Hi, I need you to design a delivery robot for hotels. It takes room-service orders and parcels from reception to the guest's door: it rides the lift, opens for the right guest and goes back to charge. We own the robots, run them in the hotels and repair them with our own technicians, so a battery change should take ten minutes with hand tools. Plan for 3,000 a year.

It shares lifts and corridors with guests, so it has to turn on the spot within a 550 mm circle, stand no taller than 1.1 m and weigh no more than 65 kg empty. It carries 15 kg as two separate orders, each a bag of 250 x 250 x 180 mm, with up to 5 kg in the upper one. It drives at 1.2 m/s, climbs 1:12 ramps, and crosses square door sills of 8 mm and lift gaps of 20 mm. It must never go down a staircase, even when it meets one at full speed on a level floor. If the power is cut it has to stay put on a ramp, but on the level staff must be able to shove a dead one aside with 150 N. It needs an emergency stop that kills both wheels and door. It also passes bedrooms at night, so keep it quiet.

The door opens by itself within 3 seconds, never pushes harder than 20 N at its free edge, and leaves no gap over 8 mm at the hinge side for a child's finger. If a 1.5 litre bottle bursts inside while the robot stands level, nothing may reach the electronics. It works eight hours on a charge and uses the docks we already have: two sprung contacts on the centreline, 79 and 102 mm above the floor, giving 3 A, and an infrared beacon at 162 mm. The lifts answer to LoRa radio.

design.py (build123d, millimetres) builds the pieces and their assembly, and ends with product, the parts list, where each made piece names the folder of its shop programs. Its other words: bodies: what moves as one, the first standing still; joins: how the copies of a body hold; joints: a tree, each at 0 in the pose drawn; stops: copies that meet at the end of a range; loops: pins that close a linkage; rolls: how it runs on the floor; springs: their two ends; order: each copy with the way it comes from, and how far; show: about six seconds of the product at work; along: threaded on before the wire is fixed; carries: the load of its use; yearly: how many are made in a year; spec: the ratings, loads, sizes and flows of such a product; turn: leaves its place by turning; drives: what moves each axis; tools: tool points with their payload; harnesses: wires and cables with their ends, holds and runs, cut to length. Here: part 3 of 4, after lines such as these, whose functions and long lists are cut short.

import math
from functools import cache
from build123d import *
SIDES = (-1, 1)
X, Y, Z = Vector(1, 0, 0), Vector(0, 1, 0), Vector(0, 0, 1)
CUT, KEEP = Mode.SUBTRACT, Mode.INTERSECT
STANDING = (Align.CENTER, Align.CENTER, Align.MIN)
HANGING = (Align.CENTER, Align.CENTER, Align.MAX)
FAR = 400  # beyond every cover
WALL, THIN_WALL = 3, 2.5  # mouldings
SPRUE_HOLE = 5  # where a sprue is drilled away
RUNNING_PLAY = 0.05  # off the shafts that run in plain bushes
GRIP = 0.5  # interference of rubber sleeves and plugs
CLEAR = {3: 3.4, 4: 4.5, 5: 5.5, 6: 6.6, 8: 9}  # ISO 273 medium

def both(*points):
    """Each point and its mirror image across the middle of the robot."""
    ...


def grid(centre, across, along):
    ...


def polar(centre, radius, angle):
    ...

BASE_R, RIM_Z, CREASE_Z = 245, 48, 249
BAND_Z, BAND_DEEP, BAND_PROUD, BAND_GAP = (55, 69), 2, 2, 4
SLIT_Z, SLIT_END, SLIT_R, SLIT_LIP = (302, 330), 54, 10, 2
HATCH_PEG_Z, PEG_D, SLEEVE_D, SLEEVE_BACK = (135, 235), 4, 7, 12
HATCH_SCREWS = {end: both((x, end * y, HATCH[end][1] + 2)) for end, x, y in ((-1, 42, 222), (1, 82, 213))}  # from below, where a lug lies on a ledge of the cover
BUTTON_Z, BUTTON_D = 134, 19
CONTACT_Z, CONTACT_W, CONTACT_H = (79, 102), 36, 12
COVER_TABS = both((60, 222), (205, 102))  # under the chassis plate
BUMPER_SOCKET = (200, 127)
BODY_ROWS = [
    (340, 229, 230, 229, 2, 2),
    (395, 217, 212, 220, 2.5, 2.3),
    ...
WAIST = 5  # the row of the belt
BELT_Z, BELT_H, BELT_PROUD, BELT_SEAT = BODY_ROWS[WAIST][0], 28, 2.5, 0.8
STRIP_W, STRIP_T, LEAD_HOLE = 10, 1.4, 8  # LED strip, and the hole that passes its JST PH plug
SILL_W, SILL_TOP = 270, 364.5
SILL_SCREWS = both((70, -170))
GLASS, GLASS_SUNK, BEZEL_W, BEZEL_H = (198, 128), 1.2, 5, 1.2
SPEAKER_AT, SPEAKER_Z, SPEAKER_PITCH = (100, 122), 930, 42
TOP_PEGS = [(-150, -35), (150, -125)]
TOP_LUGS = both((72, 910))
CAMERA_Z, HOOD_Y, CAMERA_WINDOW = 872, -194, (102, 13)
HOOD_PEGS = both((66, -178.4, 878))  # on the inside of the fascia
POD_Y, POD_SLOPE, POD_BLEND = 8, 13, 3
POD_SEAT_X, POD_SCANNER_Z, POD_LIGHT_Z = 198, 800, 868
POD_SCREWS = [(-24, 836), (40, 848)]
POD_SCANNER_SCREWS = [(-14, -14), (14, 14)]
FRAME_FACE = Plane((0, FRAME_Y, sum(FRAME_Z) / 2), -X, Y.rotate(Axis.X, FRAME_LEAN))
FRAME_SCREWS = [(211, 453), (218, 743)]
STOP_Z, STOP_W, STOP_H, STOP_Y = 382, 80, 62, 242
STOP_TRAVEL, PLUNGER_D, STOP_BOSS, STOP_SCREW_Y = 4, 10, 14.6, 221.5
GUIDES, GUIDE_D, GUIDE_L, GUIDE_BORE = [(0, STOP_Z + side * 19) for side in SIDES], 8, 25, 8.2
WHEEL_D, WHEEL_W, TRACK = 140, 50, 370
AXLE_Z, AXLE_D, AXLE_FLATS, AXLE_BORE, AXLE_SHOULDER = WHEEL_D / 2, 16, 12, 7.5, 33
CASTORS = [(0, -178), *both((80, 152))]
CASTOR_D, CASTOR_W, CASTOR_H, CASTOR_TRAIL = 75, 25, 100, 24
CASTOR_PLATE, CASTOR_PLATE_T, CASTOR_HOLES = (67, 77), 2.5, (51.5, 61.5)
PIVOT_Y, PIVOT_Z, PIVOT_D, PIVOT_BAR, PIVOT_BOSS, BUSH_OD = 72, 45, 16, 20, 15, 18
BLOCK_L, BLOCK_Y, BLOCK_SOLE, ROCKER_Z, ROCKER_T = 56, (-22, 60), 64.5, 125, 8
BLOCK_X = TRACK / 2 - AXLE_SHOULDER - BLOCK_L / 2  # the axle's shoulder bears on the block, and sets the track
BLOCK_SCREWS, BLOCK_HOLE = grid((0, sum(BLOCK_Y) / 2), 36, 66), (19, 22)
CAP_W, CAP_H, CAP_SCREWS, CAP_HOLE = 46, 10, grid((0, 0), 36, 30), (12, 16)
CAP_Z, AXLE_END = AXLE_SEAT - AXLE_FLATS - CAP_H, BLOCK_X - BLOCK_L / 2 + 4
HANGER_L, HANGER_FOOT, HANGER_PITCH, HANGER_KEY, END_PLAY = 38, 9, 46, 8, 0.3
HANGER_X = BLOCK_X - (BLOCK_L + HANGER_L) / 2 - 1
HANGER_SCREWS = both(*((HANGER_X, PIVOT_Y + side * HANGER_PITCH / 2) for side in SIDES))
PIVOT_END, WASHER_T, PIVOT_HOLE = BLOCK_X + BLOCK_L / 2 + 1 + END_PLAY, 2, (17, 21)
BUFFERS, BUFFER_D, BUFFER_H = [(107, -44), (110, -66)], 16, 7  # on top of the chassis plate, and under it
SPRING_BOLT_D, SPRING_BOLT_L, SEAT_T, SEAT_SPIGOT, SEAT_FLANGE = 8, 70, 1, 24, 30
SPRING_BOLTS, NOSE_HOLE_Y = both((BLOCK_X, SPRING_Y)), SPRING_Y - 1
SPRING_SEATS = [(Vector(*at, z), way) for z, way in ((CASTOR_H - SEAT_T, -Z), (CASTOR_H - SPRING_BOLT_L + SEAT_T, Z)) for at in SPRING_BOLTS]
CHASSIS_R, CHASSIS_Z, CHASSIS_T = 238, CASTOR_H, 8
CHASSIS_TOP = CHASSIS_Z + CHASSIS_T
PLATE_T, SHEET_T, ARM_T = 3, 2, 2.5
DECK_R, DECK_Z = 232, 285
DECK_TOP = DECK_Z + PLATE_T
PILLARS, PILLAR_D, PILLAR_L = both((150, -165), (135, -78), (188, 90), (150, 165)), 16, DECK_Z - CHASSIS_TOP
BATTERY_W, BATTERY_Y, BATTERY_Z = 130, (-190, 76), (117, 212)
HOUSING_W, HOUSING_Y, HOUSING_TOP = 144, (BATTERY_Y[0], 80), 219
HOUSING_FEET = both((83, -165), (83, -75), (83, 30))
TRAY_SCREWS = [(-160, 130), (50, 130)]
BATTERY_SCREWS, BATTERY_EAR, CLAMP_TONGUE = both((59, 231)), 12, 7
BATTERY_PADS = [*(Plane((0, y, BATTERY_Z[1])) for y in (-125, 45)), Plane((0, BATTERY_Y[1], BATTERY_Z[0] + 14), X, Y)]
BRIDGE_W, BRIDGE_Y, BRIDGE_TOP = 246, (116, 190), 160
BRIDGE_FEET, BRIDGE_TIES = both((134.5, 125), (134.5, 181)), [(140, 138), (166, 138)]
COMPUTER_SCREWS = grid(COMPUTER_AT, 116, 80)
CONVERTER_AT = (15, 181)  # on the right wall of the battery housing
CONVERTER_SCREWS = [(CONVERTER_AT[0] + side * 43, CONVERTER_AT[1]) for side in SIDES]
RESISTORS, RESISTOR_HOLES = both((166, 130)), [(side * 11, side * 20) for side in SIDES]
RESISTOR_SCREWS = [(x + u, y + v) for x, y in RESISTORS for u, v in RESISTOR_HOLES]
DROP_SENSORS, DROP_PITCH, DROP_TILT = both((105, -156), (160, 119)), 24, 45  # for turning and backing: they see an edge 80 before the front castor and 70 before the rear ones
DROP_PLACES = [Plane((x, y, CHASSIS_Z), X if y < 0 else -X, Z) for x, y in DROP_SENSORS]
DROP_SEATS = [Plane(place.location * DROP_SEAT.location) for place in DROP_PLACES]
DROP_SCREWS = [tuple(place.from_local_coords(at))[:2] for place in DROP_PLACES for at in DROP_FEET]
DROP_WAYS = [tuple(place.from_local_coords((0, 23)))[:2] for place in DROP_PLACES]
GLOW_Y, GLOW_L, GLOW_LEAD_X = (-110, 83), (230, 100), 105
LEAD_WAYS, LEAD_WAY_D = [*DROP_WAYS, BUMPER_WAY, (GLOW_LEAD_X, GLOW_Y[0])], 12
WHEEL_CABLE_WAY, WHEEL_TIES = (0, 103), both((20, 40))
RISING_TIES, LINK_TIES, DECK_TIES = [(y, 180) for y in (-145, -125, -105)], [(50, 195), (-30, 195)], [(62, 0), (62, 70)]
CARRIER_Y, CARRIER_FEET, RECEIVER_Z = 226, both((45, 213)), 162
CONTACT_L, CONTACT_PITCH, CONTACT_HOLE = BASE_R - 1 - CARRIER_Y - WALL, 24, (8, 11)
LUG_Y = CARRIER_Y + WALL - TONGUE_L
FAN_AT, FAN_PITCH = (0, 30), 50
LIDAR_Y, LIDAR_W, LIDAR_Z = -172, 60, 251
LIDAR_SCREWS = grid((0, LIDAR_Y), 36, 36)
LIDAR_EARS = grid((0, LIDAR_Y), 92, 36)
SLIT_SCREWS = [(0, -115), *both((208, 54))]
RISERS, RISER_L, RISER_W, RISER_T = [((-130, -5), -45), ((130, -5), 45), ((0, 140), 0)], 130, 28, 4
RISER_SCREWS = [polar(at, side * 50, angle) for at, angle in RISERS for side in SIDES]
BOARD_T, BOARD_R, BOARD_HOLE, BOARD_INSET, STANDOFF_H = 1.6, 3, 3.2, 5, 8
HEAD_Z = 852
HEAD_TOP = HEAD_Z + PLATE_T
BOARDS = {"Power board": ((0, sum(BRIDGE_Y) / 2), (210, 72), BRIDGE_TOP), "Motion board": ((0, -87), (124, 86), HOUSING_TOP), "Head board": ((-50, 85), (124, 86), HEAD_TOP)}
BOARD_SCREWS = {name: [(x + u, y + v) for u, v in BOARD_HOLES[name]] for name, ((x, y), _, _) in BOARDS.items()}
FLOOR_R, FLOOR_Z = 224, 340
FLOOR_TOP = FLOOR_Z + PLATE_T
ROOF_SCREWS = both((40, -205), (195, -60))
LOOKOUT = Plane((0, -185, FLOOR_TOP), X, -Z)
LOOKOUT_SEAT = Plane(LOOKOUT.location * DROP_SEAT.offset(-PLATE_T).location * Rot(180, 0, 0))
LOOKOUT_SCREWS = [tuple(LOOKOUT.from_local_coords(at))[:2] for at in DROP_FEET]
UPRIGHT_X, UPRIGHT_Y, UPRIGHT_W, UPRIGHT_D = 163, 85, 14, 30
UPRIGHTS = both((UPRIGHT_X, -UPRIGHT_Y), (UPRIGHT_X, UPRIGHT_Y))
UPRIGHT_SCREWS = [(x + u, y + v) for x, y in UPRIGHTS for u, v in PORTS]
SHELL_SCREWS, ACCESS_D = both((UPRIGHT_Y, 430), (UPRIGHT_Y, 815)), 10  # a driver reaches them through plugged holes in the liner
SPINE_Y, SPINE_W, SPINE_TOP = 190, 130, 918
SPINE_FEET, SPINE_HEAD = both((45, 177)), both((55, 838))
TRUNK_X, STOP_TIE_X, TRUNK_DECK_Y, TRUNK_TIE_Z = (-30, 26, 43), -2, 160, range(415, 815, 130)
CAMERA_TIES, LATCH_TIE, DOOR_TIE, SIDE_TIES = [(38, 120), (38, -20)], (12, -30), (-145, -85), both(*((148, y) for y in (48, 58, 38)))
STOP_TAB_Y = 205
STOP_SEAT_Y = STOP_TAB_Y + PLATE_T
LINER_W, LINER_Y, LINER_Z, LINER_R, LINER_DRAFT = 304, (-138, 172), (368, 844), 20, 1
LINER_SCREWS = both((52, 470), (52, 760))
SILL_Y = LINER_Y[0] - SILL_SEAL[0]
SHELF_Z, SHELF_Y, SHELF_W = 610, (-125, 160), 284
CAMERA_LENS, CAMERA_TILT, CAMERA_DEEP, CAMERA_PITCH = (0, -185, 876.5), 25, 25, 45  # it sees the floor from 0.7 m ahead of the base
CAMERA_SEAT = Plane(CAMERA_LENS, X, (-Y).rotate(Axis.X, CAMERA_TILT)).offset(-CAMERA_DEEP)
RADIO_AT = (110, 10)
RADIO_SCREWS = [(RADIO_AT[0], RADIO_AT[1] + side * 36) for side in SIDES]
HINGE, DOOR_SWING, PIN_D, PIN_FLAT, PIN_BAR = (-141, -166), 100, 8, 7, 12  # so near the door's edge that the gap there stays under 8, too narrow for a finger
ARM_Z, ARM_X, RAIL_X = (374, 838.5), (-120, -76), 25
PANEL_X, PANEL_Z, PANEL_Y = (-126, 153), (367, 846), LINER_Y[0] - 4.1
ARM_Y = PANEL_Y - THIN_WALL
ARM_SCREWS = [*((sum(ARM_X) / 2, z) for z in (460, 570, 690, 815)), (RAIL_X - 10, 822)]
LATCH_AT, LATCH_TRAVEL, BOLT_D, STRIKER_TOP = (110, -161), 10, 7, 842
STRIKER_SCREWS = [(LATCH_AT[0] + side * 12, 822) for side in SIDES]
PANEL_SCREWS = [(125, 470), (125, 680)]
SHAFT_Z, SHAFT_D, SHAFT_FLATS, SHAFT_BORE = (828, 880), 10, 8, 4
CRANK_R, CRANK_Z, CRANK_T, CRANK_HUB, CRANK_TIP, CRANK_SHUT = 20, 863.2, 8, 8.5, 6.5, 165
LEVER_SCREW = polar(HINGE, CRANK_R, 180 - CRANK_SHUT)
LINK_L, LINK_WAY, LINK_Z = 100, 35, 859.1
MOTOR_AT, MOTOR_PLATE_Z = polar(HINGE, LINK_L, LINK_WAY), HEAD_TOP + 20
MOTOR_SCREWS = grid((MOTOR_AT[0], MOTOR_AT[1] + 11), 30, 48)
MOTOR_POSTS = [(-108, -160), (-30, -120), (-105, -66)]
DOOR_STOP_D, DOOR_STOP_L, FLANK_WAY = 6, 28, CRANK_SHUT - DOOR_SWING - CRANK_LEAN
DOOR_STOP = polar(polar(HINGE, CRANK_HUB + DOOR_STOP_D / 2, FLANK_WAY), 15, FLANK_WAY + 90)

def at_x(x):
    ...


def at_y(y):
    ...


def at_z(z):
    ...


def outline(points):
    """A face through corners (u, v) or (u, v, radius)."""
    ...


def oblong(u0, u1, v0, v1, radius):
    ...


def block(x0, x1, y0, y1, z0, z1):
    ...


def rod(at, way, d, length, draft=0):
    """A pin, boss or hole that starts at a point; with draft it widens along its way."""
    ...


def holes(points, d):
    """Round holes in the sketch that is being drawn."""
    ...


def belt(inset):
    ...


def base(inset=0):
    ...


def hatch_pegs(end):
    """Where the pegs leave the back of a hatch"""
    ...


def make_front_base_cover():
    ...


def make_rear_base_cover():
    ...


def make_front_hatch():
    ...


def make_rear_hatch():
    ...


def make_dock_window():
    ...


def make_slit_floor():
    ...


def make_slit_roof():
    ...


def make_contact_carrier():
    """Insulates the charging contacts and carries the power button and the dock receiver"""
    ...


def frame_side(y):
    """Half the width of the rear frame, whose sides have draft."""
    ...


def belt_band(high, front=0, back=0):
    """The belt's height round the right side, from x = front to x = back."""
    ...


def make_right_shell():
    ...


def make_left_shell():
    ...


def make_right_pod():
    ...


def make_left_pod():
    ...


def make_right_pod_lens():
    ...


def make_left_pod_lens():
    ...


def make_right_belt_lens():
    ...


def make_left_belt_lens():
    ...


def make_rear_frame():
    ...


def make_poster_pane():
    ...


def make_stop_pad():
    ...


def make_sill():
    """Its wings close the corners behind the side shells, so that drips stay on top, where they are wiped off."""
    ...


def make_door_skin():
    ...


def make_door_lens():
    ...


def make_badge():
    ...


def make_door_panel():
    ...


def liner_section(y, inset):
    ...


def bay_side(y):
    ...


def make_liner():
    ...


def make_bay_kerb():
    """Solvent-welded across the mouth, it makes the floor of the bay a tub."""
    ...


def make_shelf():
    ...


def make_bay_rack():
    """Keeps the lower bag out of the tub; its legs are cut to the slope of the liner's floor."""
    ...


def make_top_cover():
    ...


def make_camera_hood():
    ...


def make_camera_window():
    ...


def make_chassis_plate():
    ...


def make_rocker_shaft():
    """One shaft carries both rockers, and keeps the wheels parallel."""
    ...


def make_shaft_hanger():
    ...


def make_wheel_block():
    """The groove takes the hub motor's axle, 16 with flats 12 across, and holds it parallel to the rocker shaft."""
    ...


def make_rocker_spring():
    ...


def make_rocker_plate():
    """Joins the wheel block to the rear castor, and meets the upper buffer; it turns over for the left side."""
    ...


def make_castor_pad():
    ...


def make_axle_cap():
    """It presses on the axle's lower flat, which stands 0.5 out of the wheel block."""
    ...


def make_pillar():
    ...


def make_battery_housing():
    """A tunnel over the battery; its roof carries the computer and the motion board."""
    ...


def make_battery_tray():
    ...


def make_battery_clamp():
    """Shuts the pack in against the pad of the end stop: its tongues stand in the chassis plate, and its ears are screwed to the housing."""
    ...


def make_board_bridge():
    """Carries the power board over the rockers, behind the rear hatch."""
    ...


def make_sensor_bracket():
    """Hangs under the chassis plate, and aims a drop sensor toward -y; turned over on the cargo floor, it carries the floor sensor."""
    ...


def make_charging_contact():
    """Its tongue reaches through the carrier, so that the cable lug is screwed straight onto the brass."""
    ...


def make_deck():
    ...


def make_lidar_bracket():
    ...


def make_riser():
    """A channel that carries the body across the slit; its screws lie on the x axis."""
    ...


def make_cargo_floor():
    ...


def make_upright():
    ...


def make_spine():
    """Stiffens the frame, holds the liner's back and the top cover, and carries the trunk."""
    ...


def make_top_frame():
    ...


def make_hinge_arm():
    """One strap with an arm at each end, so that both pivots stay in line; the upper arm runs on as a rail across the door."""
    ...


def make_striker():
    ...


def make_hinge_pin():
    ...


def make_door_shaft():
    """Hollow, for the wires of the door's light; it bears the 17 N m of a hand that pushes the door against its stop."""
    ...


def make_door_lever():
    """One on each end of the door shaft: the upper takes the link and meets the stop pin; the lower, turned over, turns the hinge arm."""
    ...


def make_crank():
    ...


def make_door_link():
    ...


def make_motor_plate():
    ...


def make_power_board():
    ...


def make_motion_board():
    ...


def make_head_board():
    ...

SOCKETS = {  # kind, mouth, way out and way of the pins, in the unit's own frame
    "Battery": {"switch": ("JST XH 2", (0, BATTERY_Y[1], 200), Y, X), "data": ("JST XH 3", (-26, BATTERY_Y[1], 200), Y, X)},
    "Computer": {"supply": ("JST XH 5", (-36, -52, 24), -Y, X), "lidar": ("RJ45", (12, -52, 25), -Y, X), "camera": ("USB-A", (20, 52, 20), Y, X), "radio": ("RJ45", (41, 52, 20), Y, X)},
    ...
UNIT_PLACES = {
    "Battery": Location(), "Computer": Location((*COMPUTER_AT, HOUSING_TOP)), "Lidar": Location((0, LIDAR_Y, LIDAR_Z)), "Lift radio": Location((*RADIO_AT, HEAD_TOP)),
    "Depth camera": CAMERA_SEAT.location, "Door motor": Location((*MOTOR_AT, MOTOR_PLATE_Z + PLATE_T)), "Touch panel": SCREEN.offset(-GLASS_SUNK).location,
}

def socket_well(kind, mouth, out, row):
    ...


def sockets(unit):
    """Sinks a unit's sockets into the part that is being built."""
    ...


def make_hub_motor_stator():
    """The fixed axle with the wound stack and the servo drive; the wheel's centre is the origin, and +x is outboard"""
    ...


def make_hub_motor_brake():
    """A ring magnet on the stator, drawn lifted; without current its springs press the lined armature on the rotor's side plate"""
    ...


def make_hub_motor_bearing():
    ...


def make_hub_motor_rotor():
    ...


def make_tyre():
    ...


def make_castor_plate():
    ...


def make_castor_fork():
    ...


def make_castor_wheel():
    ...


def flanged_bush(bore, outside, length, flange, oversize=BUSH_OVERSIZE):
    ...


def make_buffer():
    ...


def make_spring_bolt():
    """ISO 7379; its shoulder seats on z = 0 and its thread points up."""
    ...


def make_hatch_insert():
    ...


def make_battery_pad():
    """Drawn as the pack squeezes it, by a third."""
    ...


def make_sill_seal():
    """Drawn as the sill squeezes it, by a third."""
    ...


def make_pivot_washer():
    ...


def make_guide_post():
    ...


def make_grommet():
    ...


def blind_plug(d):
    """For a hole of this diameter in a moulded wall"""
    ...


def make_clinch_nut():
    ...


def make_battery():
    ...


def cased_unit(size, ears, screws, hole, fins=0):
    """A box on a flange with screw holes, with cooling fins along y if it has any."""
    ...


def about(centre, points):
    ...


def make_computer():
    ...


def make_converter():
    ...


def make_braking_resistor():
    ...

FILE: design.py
def make_lift_radio():
    with BuildPart() as radio:
        add(cased_unit((50, 62, 22), (30, 82), about(RADIO_AT, RADIO_SCREWS), CLEAR[3]))
        with Locations((0, 0, 22)), GridLocations(1, 22, 1, 3):  # aerials for the lift, the mobile network and the hotel's network
            Cone(4, 3, 26, align=STANDING)
        sockets("Lift radio")
    return radio.part


def make_fan():
    with BuildPart() as fan:
        with BuildSketch():
            RectangleRounded(60, 60, 4)
            holes([(0, 0)], 57)
            holes(grid((0, 0), FAN_PITCH, FAN_PITCH), 4.3)
            Circle(14.5)
        extrude(amount=15)
        with PolarLocations(21.5, 3, 30):
            Box(16, 3, 2.4, align=STANDING)
        with Locations((0, 0, 9)), PolarLocations(20, 7):
            Box(13, 14, 1, rotation=(35, 0, 0))
    return fan.part


def make_lidar():
    shoulder = SLIT_Z[0] + 3 - LIDAR_Z
    with BuildPart() as lidar:
        with BuildSketch():
            RectangleRounded(LIDAR_W, LIDAR_W, 4)
        extrude(amount=shoulder)
        with Locations((0, 0, shoulder)):
            Cone(28, 26, SLIT_Z[1] - SLIT_Z[0] - 4, align=STANDING)
        add([rod((x, y - LIDAR_Y, 0), Z, 3, 6) for x, y in LIDAR_SCREWS], mode=CUT)
        sockets("Lidar")
    return lidar.part


def make_pod_scanner():
    with BuildPart() as scanner:
        with BuildSketch():
            RectangleRounded(50, 50, 12)
        extrude(amount=8)
        Cylinder(24, 33, align=STANDING)
        fillet(scanner.edges().sort_by(Axis.Z)[-1], 2)
        add([rod((*p, 0), Z, 3, 7) for p in POD_SCANNER_SCREWS], mode=CUT)
        add(socket_well("JST PH 4", (0, 0, 0), -Z, X), mode=CUT)
    return scanner.part


def make_depth_camera():
    with BuildPart() as camera:
        with BuildSketch():
            SlotOverall(90, 22)
        extrude(amount=CAMERA_DEEP)
        with Locations((0, 0, CAMERA_DEEP)), GridLocations(21, 1, 4, 1):
            Hole(4, 0.6)
        add([rod((side * CAMERA_PITCH / 2, 0, 0), Z, 3, 5) for side in SIDES], mode=CUT)
        sockets("Depth camera")
    return camera.part


def make_drop_sensor():
    with BuildPart() as sensor:
        add(cased_unit((16, 13, 12), (31, 13), both((DROP_PITCH / 2, 0)), CLEAR[3]))
        with Locations((0, 0, 12)), GridLocations(7, 1, 2, 1):
            Hole(2.2, 1)
    return sensor.part


def make_floor_sensor():
    with BuildPart() as sensor:
        add(cased_unit((16, 13, 12), (31, 13), both((DROP_PITCH / 2, 0)), CLEAR[3]))
        with BuildSketch(at_z(12)):
            SlotOverall(8, 4)
        extrude(amount=-0.5, mode=CUT)
    return sensor.part


def make_dock_receiver():
    with BuildPart() as receiver:
        Box(44, 16, 8, align=STANDING)
        add([rod((side * 15, 0, 0), Z, 3, 6) for side in SIDES], mode=CUT)
    return receiver.part


def make_touch_panel():
    with BuildPart() as panel:
        with BuildSketch():
            RectangleRounded(*GLASS, 8)
        extrude(amount=2)
        chamfer(panel.faces().sort_by(Axis.Z)[-1].edges(), 0.6)
        with BuildSketch():
            RectangleRounded(GLASS[0] - 13, GLASS[1] - 15, 4)
        extrude(amount=-7)
        with Locations((20, 8, -7)):  # its computer
            Box(110, 80, 15, align=HANGING)
        sockets("Touch panel")
    return panel.part


def make_speaker():
    with BuildPart() as speaker:
        with BuildSketch():
            RectangleRounded(52, 52, 6)
            holes(grid((0, 0), SPEAKER_PITCH, SPEAKER_PITCH), CLEAR[3])
        extrude(amount=-1.5)
        Cone(14, 24, 18, align=HANGING)
        with Locations((0, 0, -18)):
            Cylinder(20, 14, align=HANGING)
        Cone(7, 21, 8, align=HANGING, mode=CUT)
    return speaker.part


def panel_switch(head_d, head_h):
    """For a 16 mm panel hole; the panel's face is z = 0."""
    with BuildPart() as switch:
        Cylinder(head_d / 2, head_h, align=STANDING)
        chamfer(switch.edges().sort_by(Axis.Z)[-1], 1)
        Cylinder(8, 10, align=HANGING)
        Cylinder(7, 21, align=HANGING)
    return switch.part


def make_power_button():
    high = BASE_R - CARRIER_Y - WALL
    with BuildPart() as button:
        add(panel_switch(BUTTON_D, high))
        with BuildSketch(at_z(high)):
            Circle(6.5)
            Circle(5.5, mode=CUT)
        extrude(amount=-1, mode=CUT)
    return button.part


def make_stop_switch():
    with BuildPart() as switch:
        add(panel_switch(20, 5))
        add(rod((0, 0, -6 - STOP_TRAVEL), Z, PLUNGER_D + 0.1, 20), mode=CUT)
        add(rod((0, 0, -6 - STOP_TRAVEL), Z, 12.1, 2 + STOP_TRAVEL), mode=CUT)
    return switch.part


def make_stop_plunger():
    with BuildPart() as plunger:
        with Locations((0, 0, -6)):
            Cylinder(PLUNGER_D / 2, STOP_Y - THIN_WALL - STOP_SEAT_Y + 6, align=STANDING)
            Cylinder(6, 2, align=STANDING)
        chamfer(plunger.edges().sort_by(Axis.Z)[-1], 0.6)
        add(rod((-PLUNGER_D, 0, STOP_SCREW_Y - STOP_SEAT_Y), X, 3, 2 * PLUNGER_D), mode=CUT)
    return plunger.part


def make_panel_nut():
    with BuildPart() as nut:
        with BuildSketch():
            RegularPolygon(9.5, 6, major_radius=False)
            Circle(8, mode=CUT)
        extrude(amount=3)
    return nut.part


def make_door_motor():
    """A servo that a hand can turn back; the mounting face is z = 0 with the shaft below it."""
    with BuildPart() as motor:
        with BuildSketch():
            add(oblong(-20, 20, -18, 58, 3))
        extrude(amount=33)
        Cylinder(6.5, 1, align=HANGING)
        Hole(PIN_D / 2 + 0.05)
        add([rod((*p, 0), Z, 4, 6) for p in about(MOTOR_AT, MOTOR_SCREWS)], mode=CUT)
        sockets("Door motor")
    return motor.part


def make_door_motor_shaft():
    with BuildPart() as shaft:
        add(rod((0, 0, -15), Z, PIN_D, 48))
        chamfer(shaft.edges().filter_by(GeomType.CIRCLE), 0.4)
        add(block(-PIN_D, PIN_D, PIN_D / 2 - PIN_FLAT, -PIN_D, -15, -3), mode=CUT)
    return shaft.part


def make_latch_solenoid():
    with BuildPart() as solenoid:
        add(cased_unit((28, 18, 32), (46, 14), both((19, 0)), CLEAR[3]))
        add([rod((0, 0, 0), Z, BOLT_D + 0.1, 10), rod((0, 0, 6), Z, 9.1, 12 + LATCH_TRAVEL)], mode=CUT)
    return solenoid.part


def make_latch_bolt():
    with BuildPart() as bolt:
        add([rod((0, 0, 6), -Z, BOLT_D, HEAD_TOP - STRIKER_TOP + 10.5), rod((0, 0, 6), Z, 9, 12)])
        chamfer(bolt.edges().sort_by(Axis.Z)[0], 2)
    return bolt.part


def make_bumper_edge():
    with BuildPart() as edge:
        with BuildSketch(Plane.XZ):
            add(outline([(BASE_R - BAND_DEEP, BAND_Z[0] + 0.2), (BASE_R + BAND_PROUD, BAND_Z[0] + 0.2, 2), (BASE_R + BAND_PROUD, BAND_Z[1] - 0.2, 2), (BASE_R - BAND_DEEP, BAND_Z[1] - 0.2)]))
        revolve()
        add(block(-FAR, FAR, -FAR, -BAND_GAP / 2, 0, FAR), mode=KEEP)
        mouth = (BUMPER_SOCKET[0], -BUMPER_SOCKET[1], sum(BAND_Z) / 2)
        add(rod(mouth, -Y, 8.8, 25) & base(1))
        add(socket_well("JST PH 2", mouth, Y, X), mode=CUT)
    return edge.part


def flat_strip(length):
    with BuildPart() as strip:
        Box(length, STRIP_W, 3, align=STANDING)
    return strip.part


def make_side_light():
    """Drawn about the belt's middle plane, so that it turns over for the left side."""
    with BuildPart() as strip:
        add(Pos(0, 0, -BELT_Z) * ((belt_band(STRIP_W, 164, 158) & belt(BELT_SEAT - STRIP_T)) - belt(BELT_SEAT)))
    return strip.part


def make_door_light():
    with BuildPart() as strip:
        add(block(-148, 148, -FAR, 0, BELT_Z - STRIP_W / 2, BELT_Z + STRIP_W / 2) & belt(BELT_SEAT - STRIP_T))
        add(belt(BELT_SEAT), mode=CUT)
    return strip.part


def make_door_seal():
    """Foam tape 6 thick, as the shut door squeezes it by a third. It cushions three sides; the bay is not airtight, and the kerb holds back spills."""
    with BuildPart() as seal:
        with BuildSketch(at_y(LINER_Y[0])):
            add(liner_section(LINER_Y[0], -1))
            add([liner_section(LINER_Y[0], WALL), oblong(-FAR, PANEL_X[0] + 10, 0, 1000, 1)], mode=CUT)
        extrude(amount=LINER_Y[0] - PANEL_Y)
    return seal.part


def screw(standard):
    """A screw by its standard's name; the origin is under the head."""
    kind, size = standard.split()
    d, length = map(float, size.lstrip("M").split("x"))
    across, high = {"ISO7380": ({6: 10.5, 8: 14}.get(d, 1.9 * d), 0.55 * d), "ISO4762": (1.5 * d + 1, d), "TAPPING": (1.9 * d, 0.83 * d)}[kind]
    tip = [(0.1 * d, -length), (d / 2, 0.8 * d - length)] if kind == "TAPPING" else [(0.39 * d, -length), (d / 2, 0.12 * d - length)]
    crown = [(across / 2, 0.9 * high), (0.45 * across, high)] if kind == "ISO4762" else [(across / 2, high, 0.8 * min(high, 0.55 * d))]
    with BuildPart() as bolt:
        with BuildSketch(Plane.XZ):
            add(outline([(0, -length), *tip, (d / 2, 0), (across / 2, 0), *crown, (0, high)]))
        revolve()
        with BuildSketch(at_z(high)):
            RegularPolygon(0.4 * d if kind == "ISO4762" else 0.31 * d, 6, major_radius=False)
        extrude(amount=-0.55 * high, mode=CUT)
    return bolt.part


def make_set_screw():
    with BuildPart() as grub:
        Cylinder(2, 5, align=HANGING)
        chamfer(grub.edges().sort_by(Axis.Z)[0], 0.7)
        with BuildSketch():
            RegularPolygon(1, 6, major_radius=False)
        extrude(amount=-2, mode=CUT)
    return grub.part


def make_door_stop_pin():
    with BuildPart() as pin:
        Cylinder(DOOR_STOP_D / 2 + 0.04, DOOR_STOP_L, align=STANDING)  # 6.4 when free
        chamfer(pin.edges().filter_by(GeomType.CIRCLE), 0.6)
        Hole(DOOR_STOP_D / 2 - 1.2)
        add(block(0, DOOR_STOP_D, -0.3, 0.3, 0, DOOR_STOP_L), mode=CUT)
    return pin.part


def make_link_pin():
    """A shoulder screw; its shoulder seats on z = 0 and its thread points up."""
    with BuildPart() as pin:
        add([rod((0, 0, 0), Z, 5, 7), rod((0, 0, 0), -Z, 5.96, 4.2), rod((0, 0, -4.2), -Z, 10, 3)])
        with BuildSketch(at_z(-7.2)):
            RegularPolygon(1.5, 6, major_radius=False)
        extrude(amount=2, mode=CUT)
    return pin.part


def standoff(d, high, flats):
    with BuildPart() as spacer:
        with BuildSketch():
            RegularPolygon(flats / 2, 6, major_radius=False)
        extrude(amount=high)
        Cylinder(d / 2, d, align=HANGING)
        add(rod((0, 0, high), -Z, d, 2 * d), mode=CUT)
    return spacer.part


# Fastenings: the screw, the way its head faces, and the points under the heads


def level(points, z):
    return [(x, y, z) for x, y in points]


def upright_at(points, y):
    return [(x, y, z) for x, z in points]


def sideways(points, x):
    return [(x, y, z) for y, z in points]


HANDS = {-1: "left", 1: "right"}
ENDS = {-1: "front", 1: "rear"}
SCREWS = {  # all machine screws, set screws and link pins are ordered with a nylon locking patch; only the standard is named
    **{f"Screw {size}": f"ISO7380 {size}" for size in ("M3x6", "M3x18", "M4x8", "M5x8", "M5x16", "M6x16", "M6x25", "M8x10", "M8x16", "M8x35")},
    "Cap screw M5x20": "ISO4762 M5x20",
    **{f"Tapping screw {size}": f"TAPPING {size}" for size in ("2.9x9.5", "4.2x16", "4.2x25")},
}
FASTENINGS = {
    "front castor": ("Screw M8x10", -Z, level(grid(CASTORS[0], *CASTOR_HOLES), CASTOR_H - CASTOR_PLATE_T)),
    "rear castors": ("Screw M8x35", -Z, level([p for at in CASTORS[1:] for p in grid(at, *CASTOR_HOLES)], CASTOR_H - CASTOR_PLATE_T)),

    "hangers": ("Screw M6x16", -Z, level(HANGER_SCREWS, CHASSIS_Z - HANGER_FOOT)),
    "rocker plates": ("Screw M6x25", Z, level(both(*((BLOCK_X + x, y) for x, y in BLOCK_SCREWS)), ROCKER_Z + ROCKER_T)),
    **{f"drop sensor {k}": ("Screw M3x6", seat.z_dir, [seat.from_local_coords(at) for at in both((DROP_PITCH / 2, 0, SHEET_T))]) for k, seat in enumerate(DROP_SEATS, 1)},
    "sensor brackets": ("Screw M4x8", -Z, level(DROP_SCREWS, CHASSIS_Z - PLATE_T)),
    "pillar feet": ("Screw M6x16", -Z, level(PILLARS, CHASSIS_Z)),
    "deck": ("Screw M6x16", Z, level(PILLARS, DECK_TOP)),
    "bridge": ("Screw M4x8", Z, level(BRIDGE_FEET, CHASSIS_TOP + PLATE_T)),
    "housing": ("Screw M4x8", Z, level(HOUSING_FEET, CHASSIS_TOP + PLATE_T)),
    "converter": ("Screw M3x6", X, sideways(CONVERTER_SCREWS, HOUSING_W / 2 + SHEET_T)),
    "computer": ("Screw M3x6", Z, level(COMPUTER_SCREWS, HOUSING_TOP + SHEET_T)),
    "battery": ("Screw M4x8", -Y, upright_at(BATTERY_SCREWS, BATTERY_Y[0] - PLATE_T)),
    "resistor": ("Screw M3x6", Z, level(RESISTOR_SCREWS, CHASSIS_TOP + SHEET_T)),
    "contacts": ("Screw M4x8", -Y, upright_at(both(*((CONTACT_PITCH / 2, z) for z in CONTACT_Z)), CARRIER_Y)),
    "lugs": ("Screw M4x8", -Y, [(0, LUG_Y, z) for z in CONTACT_Z]),
    "receiver": ("Screw M3x6", -Y, upright_at(both((15, RECEIVER_Z)), CARRIER_Y)),
    "carrier": ("Screw M4x8", Z, level(CARRIER_FEET, CHASSIS_TOP + WALL)),
    "lidar": ("Screw M3x6", -Z, level(LIDAR_SCREWS, LIDAR_Z - SHEET_T)),
    "lidar bracket": ("Screw M3x6", -Z, level(LIDAR_EARS, DECK_Z - SHEET_T)),
    "fan": ("Screw M3x18", Z, level(grid(FAN_AT, FAN_PITCH, FAN_PITCH), DECK_TOP + 15)),
    "riser feet": ("Screw M4x8", -Z, level(RISER_SCREWS, DECK_Z)),
    "slit floor": ("Screw M3x18", Z, level(SLIT_SCREWS, SLIT_Z[0])),
    "upright feet": ("Screw M5x16", -Z, level(UPRIGHT_SCREWS + [HINGE], FLOOR_Z)),
    "floor sensor": ("Screw M3x6", LOOKOUT_SEAT.z_dir, [LOOKOUT_SEAT.from_local_coords(at) for at in both((DROP_PITCH / 2, 0, SHEET_T))]),
    "floor sensor bracket": ("Screw M4x8", Z, level(LOOKOUT_SCREWS, FLOOR_TOP + PLATE_T)),
    "slit roof": ("Tapping screw 2.9x9.5", Z, level(ROOF_SCREWS, FLOOR_TOP)),
    "cargo floor": ("Screw M4x8", Z, level(RISER_SCREWS, FLOOR_TOP)),
    "spine foot": ("Screw M3x6", Z, level(SPINE_FEET, FLOOR_TOP + SHEET_T)),
    "guide posts": ("Screw M4x8", -Y, upright_at(GUIDES, STOP_TAB_Y)),
    "stop pad": ("Screw M3x6", X, [(STOP_BOSS / 2, STOP_SCREW_Y, STOP_Z)]),
    "top frame": ("Screw M5x16", Z, level(UPRIGHT_SCREWS, HEAD_TOP)),
    "spine head": ("Screw M3x6", Y, upright_at(SPINE_HEAD, SPINE_Y + SHEET_T)),
    "liner": ("Tapping screw 2.9x9.5", Y, upright_at(LINER_SCREWS, SPINE_Y + SHEET_T)),
    "sill": ("Screw M3x6", Z, level(SILL_SCREWS, FLOOR_TOP + THIN_WALL)),
    "door panel": ("Tapping screw 4.2x16", Y, upright_at(ARM_SCREWS + STRIKER_SCREWS + PANEL_SCREWS, PANEL_Y)),
    "door lever": ("Screw M5x8", Z, level([LEVER_SCREW], ARM_Z[1])),
    "door motor": ("Screw M4x8", -Z, level(MOTOR_SCREWS, MOTOR_PLATE_Z)),
    "motor plate": ("Screw M3x6", Z, level(MOTOR_POSTS, MOTOR_PLATE_Z + PLATE_T)),
    "latch": ("Screw M3x6", Z, level([(LATCH_AT[0] + side * 19, LATCH_AT[1]) for side in SIDES], HEAD_TOP + SHEET_T)),
    "radio": ("Screw M3x6", Z, level(RADIO_SCREWS, HEAD_TOP + SHEET_T)),
    "camera": ("Screw M3x6", -CAMERA_SEAT.z_dir, [CAMERA_SEAT.from_local_coords(at) for at in both((CAMERA_PITCH / 2, 0, -PLATE_T))]),
    "speaker": ("Tapping screw 2.9x9.5", -Z, level(grid(SPEAKER_AT, SPEAKER_PITCH, SPEAKER_PITCH), SPEAKER_Z - 1.5)),
    "top cover": ("Screw M4x8", Y, upright_at(TOP_LUGS, SPINE_Y + SHEET_T + THIN_WALL)),
    **{name: ("Screw M3x6", Z, level(BOARD_SCREWS[name], z + STANDOFF_H + BOARD_T)) for name, (_, _, z) in BOARDS.items()},
}
for side, hand in HANDS.items():
    FASTENINGS |= {
        f"{hand} pivot": ("Screw M8x16", X * side, [(side * (PIVOT_END + WASHER_T), PIVOT_Y, PIVOT_Z)]),
        f"{hand} axle cap": ("Cap screw M5x20", -Z, [(side * BLOCK_X + x, y, CAP_Z) for x, y in CAP_SCREWS]),
        f"{hand} tray": ("Screw M3x6", X * side, sideways(TRAY_SCREWS, side * HOUSING_W / 2)),
        f"{hand} scanner": ("Screw M3x6", X * -side, [(side * (POD_SEAT_X - WALL), POD_Y + y, POD_SCANNER_Z + z) for y, z in POD_SCANNER_SCREWS]),
        f"{hand} pod": ("Tapping screw 4.2x16", X * -side, sideways(POD_SCREWS, side * (POD_SEAT_X - WALL))),
        f"{hand} shell": ("Tapping screw 4.2x25", X * -side, sideways(SHELL_SCREWS, side * (UPRIGHT_X - UPRIGHT_W / 2))),
        f"{hand} rear frame": ("Tapping screw 2.9x9.5", X * side, [(side * frame_side(y), y, z) for y, z in FRAME_SCREWS]),
        f"{ENDS[side]} cover": ("Screw M4x8", -Z, [(x, side * y, CHASSIS_Z - THIN_WALL) for x, y in COVER_TABS]),
        f"{ENDS[side]} hatch": ("Screw M4x8", -Z, [(x, y, z - THIN_WALL) for x, y, z in HATCH_SCREWS[side]]),
    }
STANDOFFS = [(x, y, z) for name, (_, _, z) in BOARDS.items() for x, y in BOARD_SCREWS[name]]
CRANKS = [MOTOR_AT, HINGE]
CRANK_PINS = [polar(at, CRANK_R, CRANK_SHUT) for at in CRANKS]
SET_SCREWS = [  # the point that each bears on, and the way its socket faces: upper and lower door lever, crank, hangers
    *((Vector(HINGE[0], HINGE[1] - SHAFT_FLATS / 2, z + CRANK_T / 2), -Y) for z in (CRANK_Z, SHAFT_Z[0])),
    (Vector(MOTOR_AT[0], MOTOR_AT[1] + PIN_D / 2 - PIN_FLAT, CRANK_Z + CRANK_T / 2), -Y),
    *((Vector(side * HANGER_X, PIVOT_Y, PIVOT_Z - (PIVOT_D - RUNNING_PLAY) / 2), -Z) for side in SIDES),
]


def facing(at, way):
    return Plane(at, z_dir=way).location


def screws(size):
    """Every copy of one size of screw, in its place."""
    piece = screw(SCREWS[size])
    return [facing(at, way) * piece for kind, way, points in FASTENINGS.values() if kind == size for at in points]


def board_place(name):
    at, _, z = BOARDS[name]
    return Location((*at, z + STANDOFF_H))


if __name__ == "__main__":
    hubs = [Location((side * TRACK / 2, 0, AXLE_Z), (0, 0, 90 - 90 * side)) for side in SIDES]
    blocks = [Location((side * BLOCK_X, PIVOT_Y, PIVOT_Z)) for side in SIDES]
    pod_seats = {-1: Plane((-POD_SEAT_X, POD_Y, 0), Z, -X), 1: Plane((POD_SEAT_X, POD_Y, 0), Y, X)}
    stop_place = Plane((0, STOP_SEAT_Y, STOP_Z), X, Y).location
    levers = [Location((*HINGE, CRANK_Z), CRANK_SHUT), Location((*HINGE, SHAFT_Z[0] + CRANK_T), (0, 180, CRANK_SHUT))]
    sleeves = [*(facing((x, y - end * SLEEVE_BACK, z), Y * -end) for end in SIDES for x, y, z in hatch_pegs(end)), *(facing(at, Y) for at in HOOD_PEGS)]
    stator, hub_bearing, rotor, tyre = make_hub_motor_stator(), make_hub_motor_bearing(), make_hub_motor_rotor(), make_tyre()
    castor_plate, castor_fork, castor_wheel = make_castor_plate(), make_castor_fork(), make_castor_wheel()
    hanger, wheel_block, rocker_plate, castor_pad, axle_cap = make_shaft_hanger(), make_wheel_block(), make_rocker_plate(), make_castor_pad(), make_axle_cap()
    pillar, buffer, pivot_washer, guide_post = make_pillar(), make_buffer(), make_pivot_washer(), make_guide_post()
    rocker_bush, hinge_bush, link_bush = flanged_bush(PIVOT_D, BUSH_OD, 17, 24), flanged_bush(PIN_D, 10, 5.5, 15), flanged_bush(6, 8, 4, 12)
    riser, upright, contact, lever, link_pin, set_screw = make_riser(), make_upright(), make_charging_contact(), make_door_lever(), make_link_pin(), make_set_screw()
    sensor_bracket, drop_sensor, pod_scanner, panel_nut, grommet = make_sensor_bracket(), make_drop_sensor(), make_pod_scanner(), make_panel_nut(), make_grommet()
    cable_bush, sleeve = flanged_bush(9, LEAD_WAY_D, 8.5, 15, GRIP), flanged_bush(PEG_D - GRIP, SLEEVE_D, 6, 10, GRIP)
    access_plug, sprue_plug, clinch_nut = blind_plug(ACCESS_D), blind_plug(SPRUE_HOLE), make_clinch_nut()
    bumper, side_light, pod_light = make_bumper_edge(), make_side_light(), flat_strip(60)
    spring, spring_seat, spring_bolt = make_rocker_spring(), flanged_bush(SPRING_BOLT_D + 0.2, SEAT_SPIGOT, 5, SEAT_FLANGE, 0), make_spring_bolt()
    brake, resistor, battery_pad, hatch_insert = make_hub_motor_brake(), make_braking_resistor(), make_battery_pad(), make_hatch_insert()
    board_standoff, motor_standoff = standoff(3, STANDOFF_H, 5.5), standoff(3, MOTOR_PLATE_Z - HEAD_TOP, 5.5)
    assembly = Compound(children=[
        Location((0, 0, CHASSIS_Z)) * make_chassis_plate(),  # Chassis plate-1
        *[Location((*at, CHASSIS_Z)) * castor_plate for at in CASTORS],  # Castor plate
        *[Location((*at, CHASSIS_Z)) * castor_fork for at in CASTORS],  # Castor fork
        *[Location((x, y - CASTOR_TRAIL, CASTOR_D / 2)) * castor_wheel for x, y in CASTORS],  # Castor wheel
        *[hub * stator for hub in hubs],  # Hub motor stator
        *[hub * Pos(16 * side, 0, 0) * hub_bearing for hub in hubs for side in SIDES],  # Hub motor bearing
        *[hub * brake for hub in hubs],  # Hub motor brake
        *[hub * rotor for hub in hubs],  # Hub motor rotor
        *[hub * tyre for hub in hubs],  # Tyre
        Location((0, PIVOT_Y, PIVOT_Z), (0, 90, 0)) * make_rocker_shaft(),  # Rocker shaft-1
        *[Location((side * HANGER_X, PIVOT_Y, PIVOT_Z)) * hanger for side in SIDES],  # Shaft hanger
        *[place * wheel_block for place in blocks],  # Wheel block
        *[place * facing(X * (side * BLOCK_L / 2), X * side) * rocker_bush for place in blocks for side in SIDES],  # Rocker bush
        *[facing((side * PIVOT_END, PIVOT_Y, PIVOT_Z), X * side) * pivot_washer for side in SIDES],  # Pivot washer
        *[place * rocker_plate for place in (Location((0, 0, ROCKER_Z + ROCKER_T), (0, 180, 0)), Location((0, 0, ROCKER_Z)))],  # Rocker plate
        *[Location((*at, (CASTOR_H + ROCKER_Z) / 2)) * castor_pad for at in CASTORS[1:]],  # Castor pad
        *[Location((side * BLOCK_X, 0, 0)) * axle_cap for side in SIDES],  # Axle cap
        *[facing(at, way) * spring for at, way in SPRING_SEATS],  # Rocker spring
        *[facing(at, -way) * spring_seat for at, way in SPRING_SEATS],  # Spring seat
        *[Location((*at, CHASSIS_Z)) * spring_bolt for at in SPRING_BOLTS],  # Spring bolt
        *[facing((side * x, y, z), way) * buffer for (x, y), z, way in zip(BUFFERS, (CHASSIS_TOP, CHASSIS_Z), (Z, -Z)) for side in SIDES],  # Buffer
        *[Location((*at, CHASSIS_TOP)) * pillar for at in PILLARS],  # Pillar
        *[place.location * sensor_bracket for place in (*DROP_PLACES, LOOKOUT)],  # Sensor bracket
        *[seat.location * drop_sensor for seat in DROP_SEATS],  # Drop sensor
        LOOKOUT_SEAT.location * make_floor_sensor(),  # Floor sensor-1
        Location((0, GLOW_Y[0], CHASSIS_Z), (0, 180, 0)) * flat_strip(GLOW_L[0]),  # Underglow strip-1
        Location((0, GLOW_Y[1], CHASSIS_Z), (0, 180, 0)) * flat_strip(GLOW_L[1]),  # Rear underglow strip-1
        *[Location((*at, CHASSIS_TOP)) * cable_bush for at in LEAD_WAYS],  # Cable bush
        Location() * make_battery_housing(),  # Battery housing-1
        Location() * make_battery_tray(),  # Battery tray-1
        UNIT_PLACES["Battery"] * make_battery(),  # Battery-1
        at_y(BATTERY_Y[0]).location * make_battery_clamp(),  # Battery clamp-1
        *[place.location * battery_pad for place in BATTERY_PADS],  # Battery pad
        UNIT_PLACES["Computer"] * make_computer(),  # Computer-1
        at_x(HOUSING_W / 2).location * Pos(*CONVERTER_AT) * make_converter(),  # Converter-1
        *[Location((*at, CHASSIS_TOP)) * resistor for at in RESISTORS],  # Braking resistor
        Location() * make_board_bridge(),  # Board bridge-1
        *[Location(at) * board_standoff for at in STANDOFFS],  # Board standoff
        board_place("Power board") * make_power_board(),  # Power board-1
        board_place("Motion board") * make_motion_board(),  # Motion board-1
        board_place("Head board") * make_head_board(),  # Head board-1
        Location() * make_contact_carrier(),  # Contact carrier-1
        *[Location((0, CARRIER_Y + WALL, z)) * contact for z in CONTACT_Z],  # Charging contact
        facing((0, CARRIER_Y + WALL, BUTTON_Z), Y) * make_power_button(),  # Power button-1
        *[facing(at, -Y) * panel_nut for at in ((0, CARRIER_Y, BUTTON_Z), (0, STOP_TAB_Y, STOP_Z))],  # Panel nut
        Location((0, CARRIER_Y + WALL, RECEIVER_Z), (-90, 0, 0)) * make_dock_receiver(),  # Dock receiver-1
        Location((0, 0, DECK_Z)) * make_deck(),  # Deck-1
        Location() * make_lidar_bracket(),  # Lidar bracket-1
        UNIT_PLACES["Lidar"] * make_lidar(),  # Lidar-1
        Location((*FAN_AT, DECK_TOP)) * make_fan(),  # Fan-1
        *[Location((*at, DECK_TOP), angle) * riser for at, angle in RISERS],  # Riser
        Location() * make_slit_floor(),  # Slit floor-1
        Location() * make_slit_roof(),  # Slit roof-1
        Location() * make_front_base_cover(),  # Front base cover-1
        Location() * make_rear_base_cover(),  # Rear base cover-1
        *[Location((0, 0, 0), angle) * bumper for angle in (0, 180)],  # Bumper edge
        *[place * sleeve for place in sleeves],  # Peg sleeve
        Location() * make_front_hatch(),  # Front hatch-1
        Location() * make_rear_hatch(),  # Rear hatch-1
        *[Location((x, y, z + THIN_WALL)) * hatch_insert for end in SIDES for x, y, z in HATCH_SCREWS[end]],  # Hatch insert
        Location() * make_dock_window(),  # Dock window-1
        Location((0, 0, FLOOR_Z)) * make_cargo_floor(),  # Cargo floor-1
        *[Location((*at, FLOOR_TOP)) * upright for at in UPRIGHTS],  # Upright
        Location() * make_spine(),  # Spine-1
        *[facing((x, SPINE_Y, z), -Y) * clinch_nut for x, z in TOP_LUGS],  # Clinch nut
        Location((0, 0, HEAD_Z)) * make_top_frame(),  # Top frame-1
        stop_place * make_stop_switch(),  # Emergency stop switch-1
        stop_place * make_stop_plunger(),  # Emergency stop plunger-1
        *[facing((x, STOP_SEAT_Y, z), Y) * guide_post for x, z in GUIDES],  # Guide post
        Location() * make_stop_pad(),  # Emergency stop pad-1
        Location() * make_left_shell(),  # Left shell-1
        Location() * make_right_shell(),  # Right shell-1
        Location() * make_left_pod(),  # Left pod-1
        Location() * make_right_pod(),  # Right pod-1
        Location() * make_left_pod_lens(),  # Left pod lens-1
        Location() * make_right_pod_lens(),  # Right pod lens-1
        Location() * make_left_belt_lens(),  # Left belt lens-1
        Location() * make_right_belt_lens(),  # Right belt lens-1
        *[Location((0, 0, BELT_Z), (0, 90 - 90 * side, 0)) * side_light for side in SIDES],  # Side light
        *[Pos(0, 0, POD_SCANNER_Z) * pod_seats[side].location * pod_scanner for side in SIDES],  # Pod scanner
        *[Plane((side * POD_SEAT_X, POD_Y, POD_LIGHT_Z), Y.rotate(Axis.X, POD_SLOPE), X * side).location * pod_light for side in SIDES],  # Pod light
        Location() * make_rear_frame(),  # Rear frame-1
        FRAME_FACE.offset(-2.5).location * make_poster_pane(),  # Poster pane-1
        Location() * make_liner(),  # Liner-1
        *[facing((side * bay_side(y), y, z), (X * -side).rotate(Axis.Z, side * LINER_DRAFT)) * access_plug for side in SIDES for y, z in SHELL_SCREWS],  # Access plug
        facing((0, LINER_Y[1] - WALL, SHELF_Z + 8), -Y) * sprue_plug,  # Sprue plug-1
        Location((0, 0, SHELF_Z)) * make_shelf(),  # Shelf-1
        Location() * make_bay_rack(),  # Bay rack-1
        Location() * make_door_seal(),  # Door seal-1
        Location() * make_sill(),  # Sill-1
        Location((0, SILL_Y, SILL_TOP)) * make_sill_seal(),  # Sill seal-1
        Location() * make_bay_kerb(),  # Bay kerb-1
        Location() * make_door_skin(),  # Door skin-1
        Location() * make_door_panel(),  # Door panel-1
        Location() * make_door_lens(),  # Door lens-1
        Location() * make_door_light(),  # Door light-1
        Location((0, -BODY_ROWS[WAIST][2] - BELT_PROUD, BELT_Z), (90, 0, 0)) * make_badge(),  # Badge-1
        Location() * make_hinge_arm(),  # Hinge arm-1
        Location((LATCH_AT[0], ARM_Y, STRIKER_TOP)) * make_striker(),  # Striker-1
        Location((*HINGE, FLOOR_TOP)) * make_hinge_pin(),  # Hinge pin-1
        *[facing((*HINGE, z), -Z) * hinge_bush for z in (ARM_Z[0], MOTOR_PLATE_Z)],  # Hinge bush
        Location((*HINGE, HEAD_TOP)) * flanged_bush(SHAFT_D, 12, 5, 18),  # Shaft bush-1
        Location((*HINGE, SHAFT_Z[0])) * make_door_shaft(),  # Door shaft-1
        Location((*MOTOR_AT, CRANK_Z), CRANK_SHUT) * make_crank(),  # Crank-1
        *[place * lever for place in levers],  # Door lever
        *[facing(tip + way * 5, way) * set_screw for tip, way in SET_SCREWS],  # Set screw
        Location((*CRANK_PINS[1], LINK_Z), LINK_WAY) * make_door_link(),  # Door link-1
        *[Location((*at, LINK_Z + PLATE_T)) * link_bush for at in CRANK_PINS],  # Link bush
        *[Location((*at, CRANK_Z)) * link_pin for at in CRANK_PINS],  # Link pin
        *[Location((*at, HEAD_TOP)) * motor_standoff for at in MOTOR_POSTS],  # Motor standoff
        Location((0, 0, MOTOR_PLATE_Z)) * make_motor_plate(),  # Motor plate-1
        Location((*DOOR_STOP, MOTOR_PLATE_Z + PLATE_T + 1 - DOOR_STOP_L)) * make_door_stop_pin(),  # Door stop pin-1
        UNIT_PLACES["Door motor"] * make_door_motor(),  # Door motor-1
        UNIT_PLACES["Door motor"] * make_door_motor_shaft(),  # Door motor shaft-1
        Location((*LATCH_AT, HEAD_TOP)) * make_latch_solenoid(),  # Latch solenoid-1
        Location((*LATCH_AT, HEAD_TOP)) * make_latch_bolt(),  # Latch bolt-1
        UNIT_PLACES["Depth camera"] * make_depth_camera(),  # Depth camera-1
        UNIT_PLACES["Lift radio"] * make_lift_radio(),  # Lift radio-1
        *[Location((*at, HEAD_TOP)) * grommet for at in TOP_PEGS],  # Grommet
        Location() * make_top_cover(),  # Top cover-1
        UNIT_PLACES["Touch panel"] * make_touch_panel(),  # Touch panel-1
        Location((*SPEAKER_AT, SPEAKER_Z)) * make_speaker(),  # Speaker-1
        Location() * make_camera_hood(),  # Camera hood-1
        Location((0, HOOD_Y + 2, CAMERA_Z), (90, 0, 0)) * make_camera_window(),  # Camera window-1
        *screws("Screw M3x6"),  # Screw M3x6
        *screws("Screw M3x18"),  # Screw M3x18
        *screws("Screw M4x8"),  # Screw M4x8
        *screws("Screw M5x8"),  # Screw M5x8
        *screws("Screw M5x16"),  # Screw M5x16
        *screws("Screw M6x16"),  # Screw M6x16
        *screws("Screw M6x25"),  # Screw M6x25
        *screws("Screw M8x10"),  # Screw M8x10
        *screws("Screw M8x16"),  # Screw M8x16
        *screws("Screw M8x35"),  # Screw M8x35
        *screws("Cap screw M5x20"),  # Cap screw M5x20
        *screws("Tapping screw 2.9x9.5"),  # Tapping screw 2.9x9.5
        *screws("Tapping screw 4.2x16"),  # Tapping screw 4.2x16
        *screws("Tapping screw 4.2x25"),  # Tapping screw 4.2x25
    ])


# Wiring
# 48 V   battery, 20 Ah, 20 A and 40 A at the peak: on the power board a 20 A fuse and a relay for each hub drive (5.5 A, 16.5 A at the peak); the charging contacts reach it through a fuse and a diode
# Charging: the motion board reads the volts on the contacts (Link); the pack reports its current, charge and temperature over CAN (Battery data)
# 12 V   converter, 10 A: motion board, and through its fuses the computer, lidar, fan, underglow and the trunk; the head board fuses the lights, panel and radio, and door and latch
# 5 V    a 1 A regulator on each logic board: floor sensor, drop sensors and dock receiver below, pod scanners above; the depth camera draws from USB
# Hub motors and encoders: drives inside the hubs, commanded over CAN (Left drive, Right drive); each chopper has a braking resistor of its own
# Brakes: each hangs on the brake output of its hub's drive, and closes when that is stopped or loses its supply; a push of 130 N slips both, and the touch panel lifts them for staff
# CAN: twisted pairs from end to end, screened in the drive leads, where STOP runs with its return as a second pair
# Start: the motion board sees that both drives are dead (no relay is welded), precharges them through 100 ohm, and only then closes the relays (Link)
# Emergency stop: one contact opens the relays' coils and the precharge; the other stops the drives, tells the motion board, and switches off door and latch (Emergency stop, Link, Trunk)
# Floor sensor, drop sensors, bumpers, dock receiver: inputs of the motion board, the rear ones through Link; fan and underglow: its low-side switches
# Tilt sensor: on the motion board, which holds descents to 0.9 m/s and keeps the brakes open at a stand on the level
# Door servo and its encoder: on CAN at the head board; latch and lights: its low-side switches; bolt switch, pod scanners and touch panel: its inputs and serial ports

LINK_NETS = "VSENSE VCHARGE GLOW_FEED GLOW +5V GND CANH CANL CONTACTOR PRECHARGE STOP BUMP2 DROP3 DROP4 DOCK1 DOCK2 VM1SENSE VM2SENSE - GND"
FEEDS = ("+48V", "+12V", "+5V", "VM1", "VM2", "CONVERTER", "CHARGE", "COMPUTER", "LIDAR", "HEAD>+12V", "GLOW_FEED", "FAN_FEED", "LIGHTS", "PANEL", "DOOR")
COLOURS = {"GND": "black", "CANH": "yellow", "CANL": "green", **dict.fromkeys(FEEDS, "red")}
WITH_HEAD = {"after": "Head board-1"}  # for what is laid earlier, and plugged or tied then
SIDE_SOCKETS = (-4, 9, 19)  # along each end of the head board: pod scanner, belt light, pod light
SIGNAL_COLOURS = ["white", "blue", "orange", "violet", "grey", "brown"]


def on_board(board, ref, **more):
    return {"board": f"{board} board-1", "ref": ref, **more}


def on_unit(copy, at, out, row, by="lead", **more):
    return {"on": copy, "by": by, "at": list(at), "out": list(out), "row": list(row), **more}


def in_socket(unit, use):
    by, at, out, row = SOCKETS[unit][use]
    place = Plane(UNIT_PLACES[unit])
    return on_unit(f"{unit}-1", place.from_local_coords(at), *(place.from_local_coords(way) - place.origin for way in (out, row)), by)


def tie(piece, at, along):
    return {"tie": f"{piece}-1", "at": list(at), "along": list(along)}


def wires(first, second, nets, size="AWG26", amps=0.1, pins=(1, 1)):
    """Nets in the order of the pins, from the two pins given; '-' skips a pin."""
    return [[net, f"{first}.{pins[0] + k}", f"{second}.{pins[1] + k}", f"{size} {COLOURS.get(net, SIGNAL_COLOURS[k % len(SIGNAL_COLOURS)])}", amps]
            for k, net in enumerate(nets.split()) if net != "-"]


def line(name, after, first, way, second, cores=(), cover=None, cable=None):
    """A harness without branches; its way lists free lengths, points and ties."""
    ties = [stop for stop in way if isinstance(stop, dict)]
    via = ["a", *(f"t{ties.index(stop) + 1}" if stop in ties else stop for stop in way), "b"]
    return {"name": name, "after": after, "ends": {"a": first, "b": second}, "holds": {f"t{k}": hold for k, hold in enumerate(ties, 1)},
            "runs": [{"via": via, "cover": cover} if cover else via], "wires": list(cores), "cables": [{**cable, "from": "a", "to": "b"}] if cable else []}


def cores(nets, size="AWG26", amps=0.1, pin=1):
    return wires("a", "b", nets, size, amps, (pin, pin))


def cable_cores(nets, pins):
    return [[net, str(pins[0] + k), str(pins[1] + k), COLOURS.get(net, "white"), 0.1] for k, net in enumerate(nets.split())]


def can_pair(pin, mm2=0.14, d=2.1):
    return {"kind": f"2x{mm2} twisted-pair cable, 120 ohm", "d": d, "cores": cable_cores("CANH CANL", (pin, pin))}


def up_housing(side, k):
    return tie("Battery housing", (side * (HOUSING_W / 2 + 1.4), *RISING_TIES[k]), Z)


def up_spine(k, d):
    """From under the deck, through the slit's blind wedge and up the back of the spine."""
    x = TRUNK_X[k]
    way = [tie("Deck", (x, TRUNK_DECK_Y, DECK_Z - d / 2 - 0.2), Y), 160, (x, 194, 298), (x, 199, FLOOR_TOP)]
    for z in TRUNK_TIE_Z:
        way += [tie("Spine", (x, SPINE_Y + SHEET_T + d / 2 + 0.2, z), Z), TRUNK_TIE_Z.step + 1]
    return way[:-1]


def on_head(at, d, along):
    return tie("Top frame", (*at, HEAD_TOP + d / 2 + 0.2), along)

def up_bridge(side, k):
    return tie("Board bridge", (side * (BRIDGE_W / 2 + 1.8), *BRIDGE_TIES[k]), Z)


def drive_lead(k, side):
    """The screen of its signal cable is crimped in with the GND core."""
    return {"name": f"{HANDS[side].capitalize()} drive", "after": "Power board-1",
            "ends": {"hub": on_unit(f"Hub motor stator-{k}", (side * AXLE_END, 0, AXLE_Z), X * -side, Y, pitch=0.7),
                     **{end: on_board("Power", f"J{k + first}", keyed="reaches only its own side") for end, first in (("power", 1), ("signal", 13))}},
            "holds": {"under": tie("Chassis plate", (*WHEEL_TIES[k - 1], CHASSIS_Z - 4.3), Y), "over": tie("Board bridge", (side * 48, BRIDGE_Y[0] - 4.3, BRIDGE_TOP - PLATE_T / 2), X * side)},
            "runs": [{"via": ["hub", 118, (side * 55, -4, 76), "under", 145, (side * 20, 75, 90), (side * 19, 103, 112), (side * 24, 109, 146), "over"], "cover": "sleeve"},
                     ["over", 125, (side * 74, 102, 185), (side * 66, 110, 220), "power"], ["over", 148, (side * 82, 90, 172), (side * 86, 98, 208), "signal"]],
            "wires": wires("hub", "power", f"GND VM{k}", "AWG16 silicone", 5.5) + wires("hub", "signal", f"BRAKE{k}_P BRAKE{k}_N", "AWG22 PTFE", 1, (3, 1)),
            "cables": [{"kind": "2x2x0.14 screened twisted-pair robot cable", "d": 3.6, "from": "hub", "to": "signal", "cores": cable_cores("CANH CANL GND STOP", (5, 3))}]}


def resistor_lead(k, side):
    start = on_unit(f"Braking resistor-{k}", (RESISTORS[k - 1][0] - side * 7.5, BRIDGE_TIES[0][0], CHASSIS_TOP + 9), X * -side, Y)
    return line(f"{HANDS[side].capitalize()} braking resistor", "Power board-1", start, [50, up_bridge(side, 0), 100, (side * 114, 142, 202)],
                on_board("Power", ("J6", "J16")[k - 1], keyed="reaches only its own side"), cores(f"BRAKE{k}_P - BRAKE{k}_N", "AWG20 PTFE", 1))


def side_leads(k, side, length, onward):
    """Each strip comes with its lead and plug, which go through the shell before it is stuck on."""
    hand, inward, ((x, y), _, _) = HANDS[side].capitalize(), X * -side, BOARDS["Head board"]
    tape = {"by": "tape", "on": f"{hand} shell-1", "at": [side * 175.3, 25, 730], "along": list(Z)}
    leads = [("scanner", k + 5, "five ways", on_unit(f"Pod scanner-{k}", (side * POD_SEAT_X, POD_Y, POD_SCANNER_Z), inward, Y if side > 0 else Z, "JST PH 4"),
              [112, (side * 182, 18, 820), (side * 180, 40, 858)], cores(f"+5V GND SCAN{k} SCAN{k}_ON", amps=0.2)),
             ("belt light", k + 10, "white housing", on_unit(f"Side light-{k}", (side * (BODY_ROWS[WAIST][1] - BELT_SEAT), POD_Y, BELT_Z), inward, Y),
              [105, (side * 166, 14, 660), tape, 175, (side * 179, 55, 830), (side * 174, 58, 862)], cores("LIGHTS BELT", amps=0.13)),
             ("pod light", k + 12, "blue housing", on_unit(f"Pod light-{k}", (side * POD_SEAT_X, POD_Y, POD_LIGHT_Z), inward, Y), [66, (side * 176, 22, 868)], cores(f"LIGHTS POD{k}"))]
    return [line(f"{hand} {name}", f"Pod scanner-{k}", unit, [*way, on_head(at, 3, inward) | WITH_HEAD, length + v, *onward, (x + side * 63, y + v - 3, 890)],
                 on_board("Head", f"J{number}", keyed=f"{mark}, reaches only its own side", **WITH_HEAD), nets)
            for (name, number, mark, unit, way, nets), at, v in zip(leads, SIDE_TIES[k - 1::2], SIDE_SOCKETS)]


def drop_lead(k):
    return on_unit(f"Drop sensor-{k}", DROP_SEATS[k - 1].origin, -DROP_SEATS[k - 1].z_dir, X)


def drop_way(k):
    return (*DROP_WAYS[k - 1], CHASSIS_Z + CHASSIS_T / 2)


def bumper_socket(k, end):
    return on_unit(f"Bumper edge-{k}", (-end * BUMPER_SOCKET[0], end * BUMPER_SOCKET[1], sum(BAND_Z) / 2), Y * -end, X, "JST PH 2")


LAN = {"kind": "Cat6 slim patch cable", "d": 3.8, "amps": 0.1}
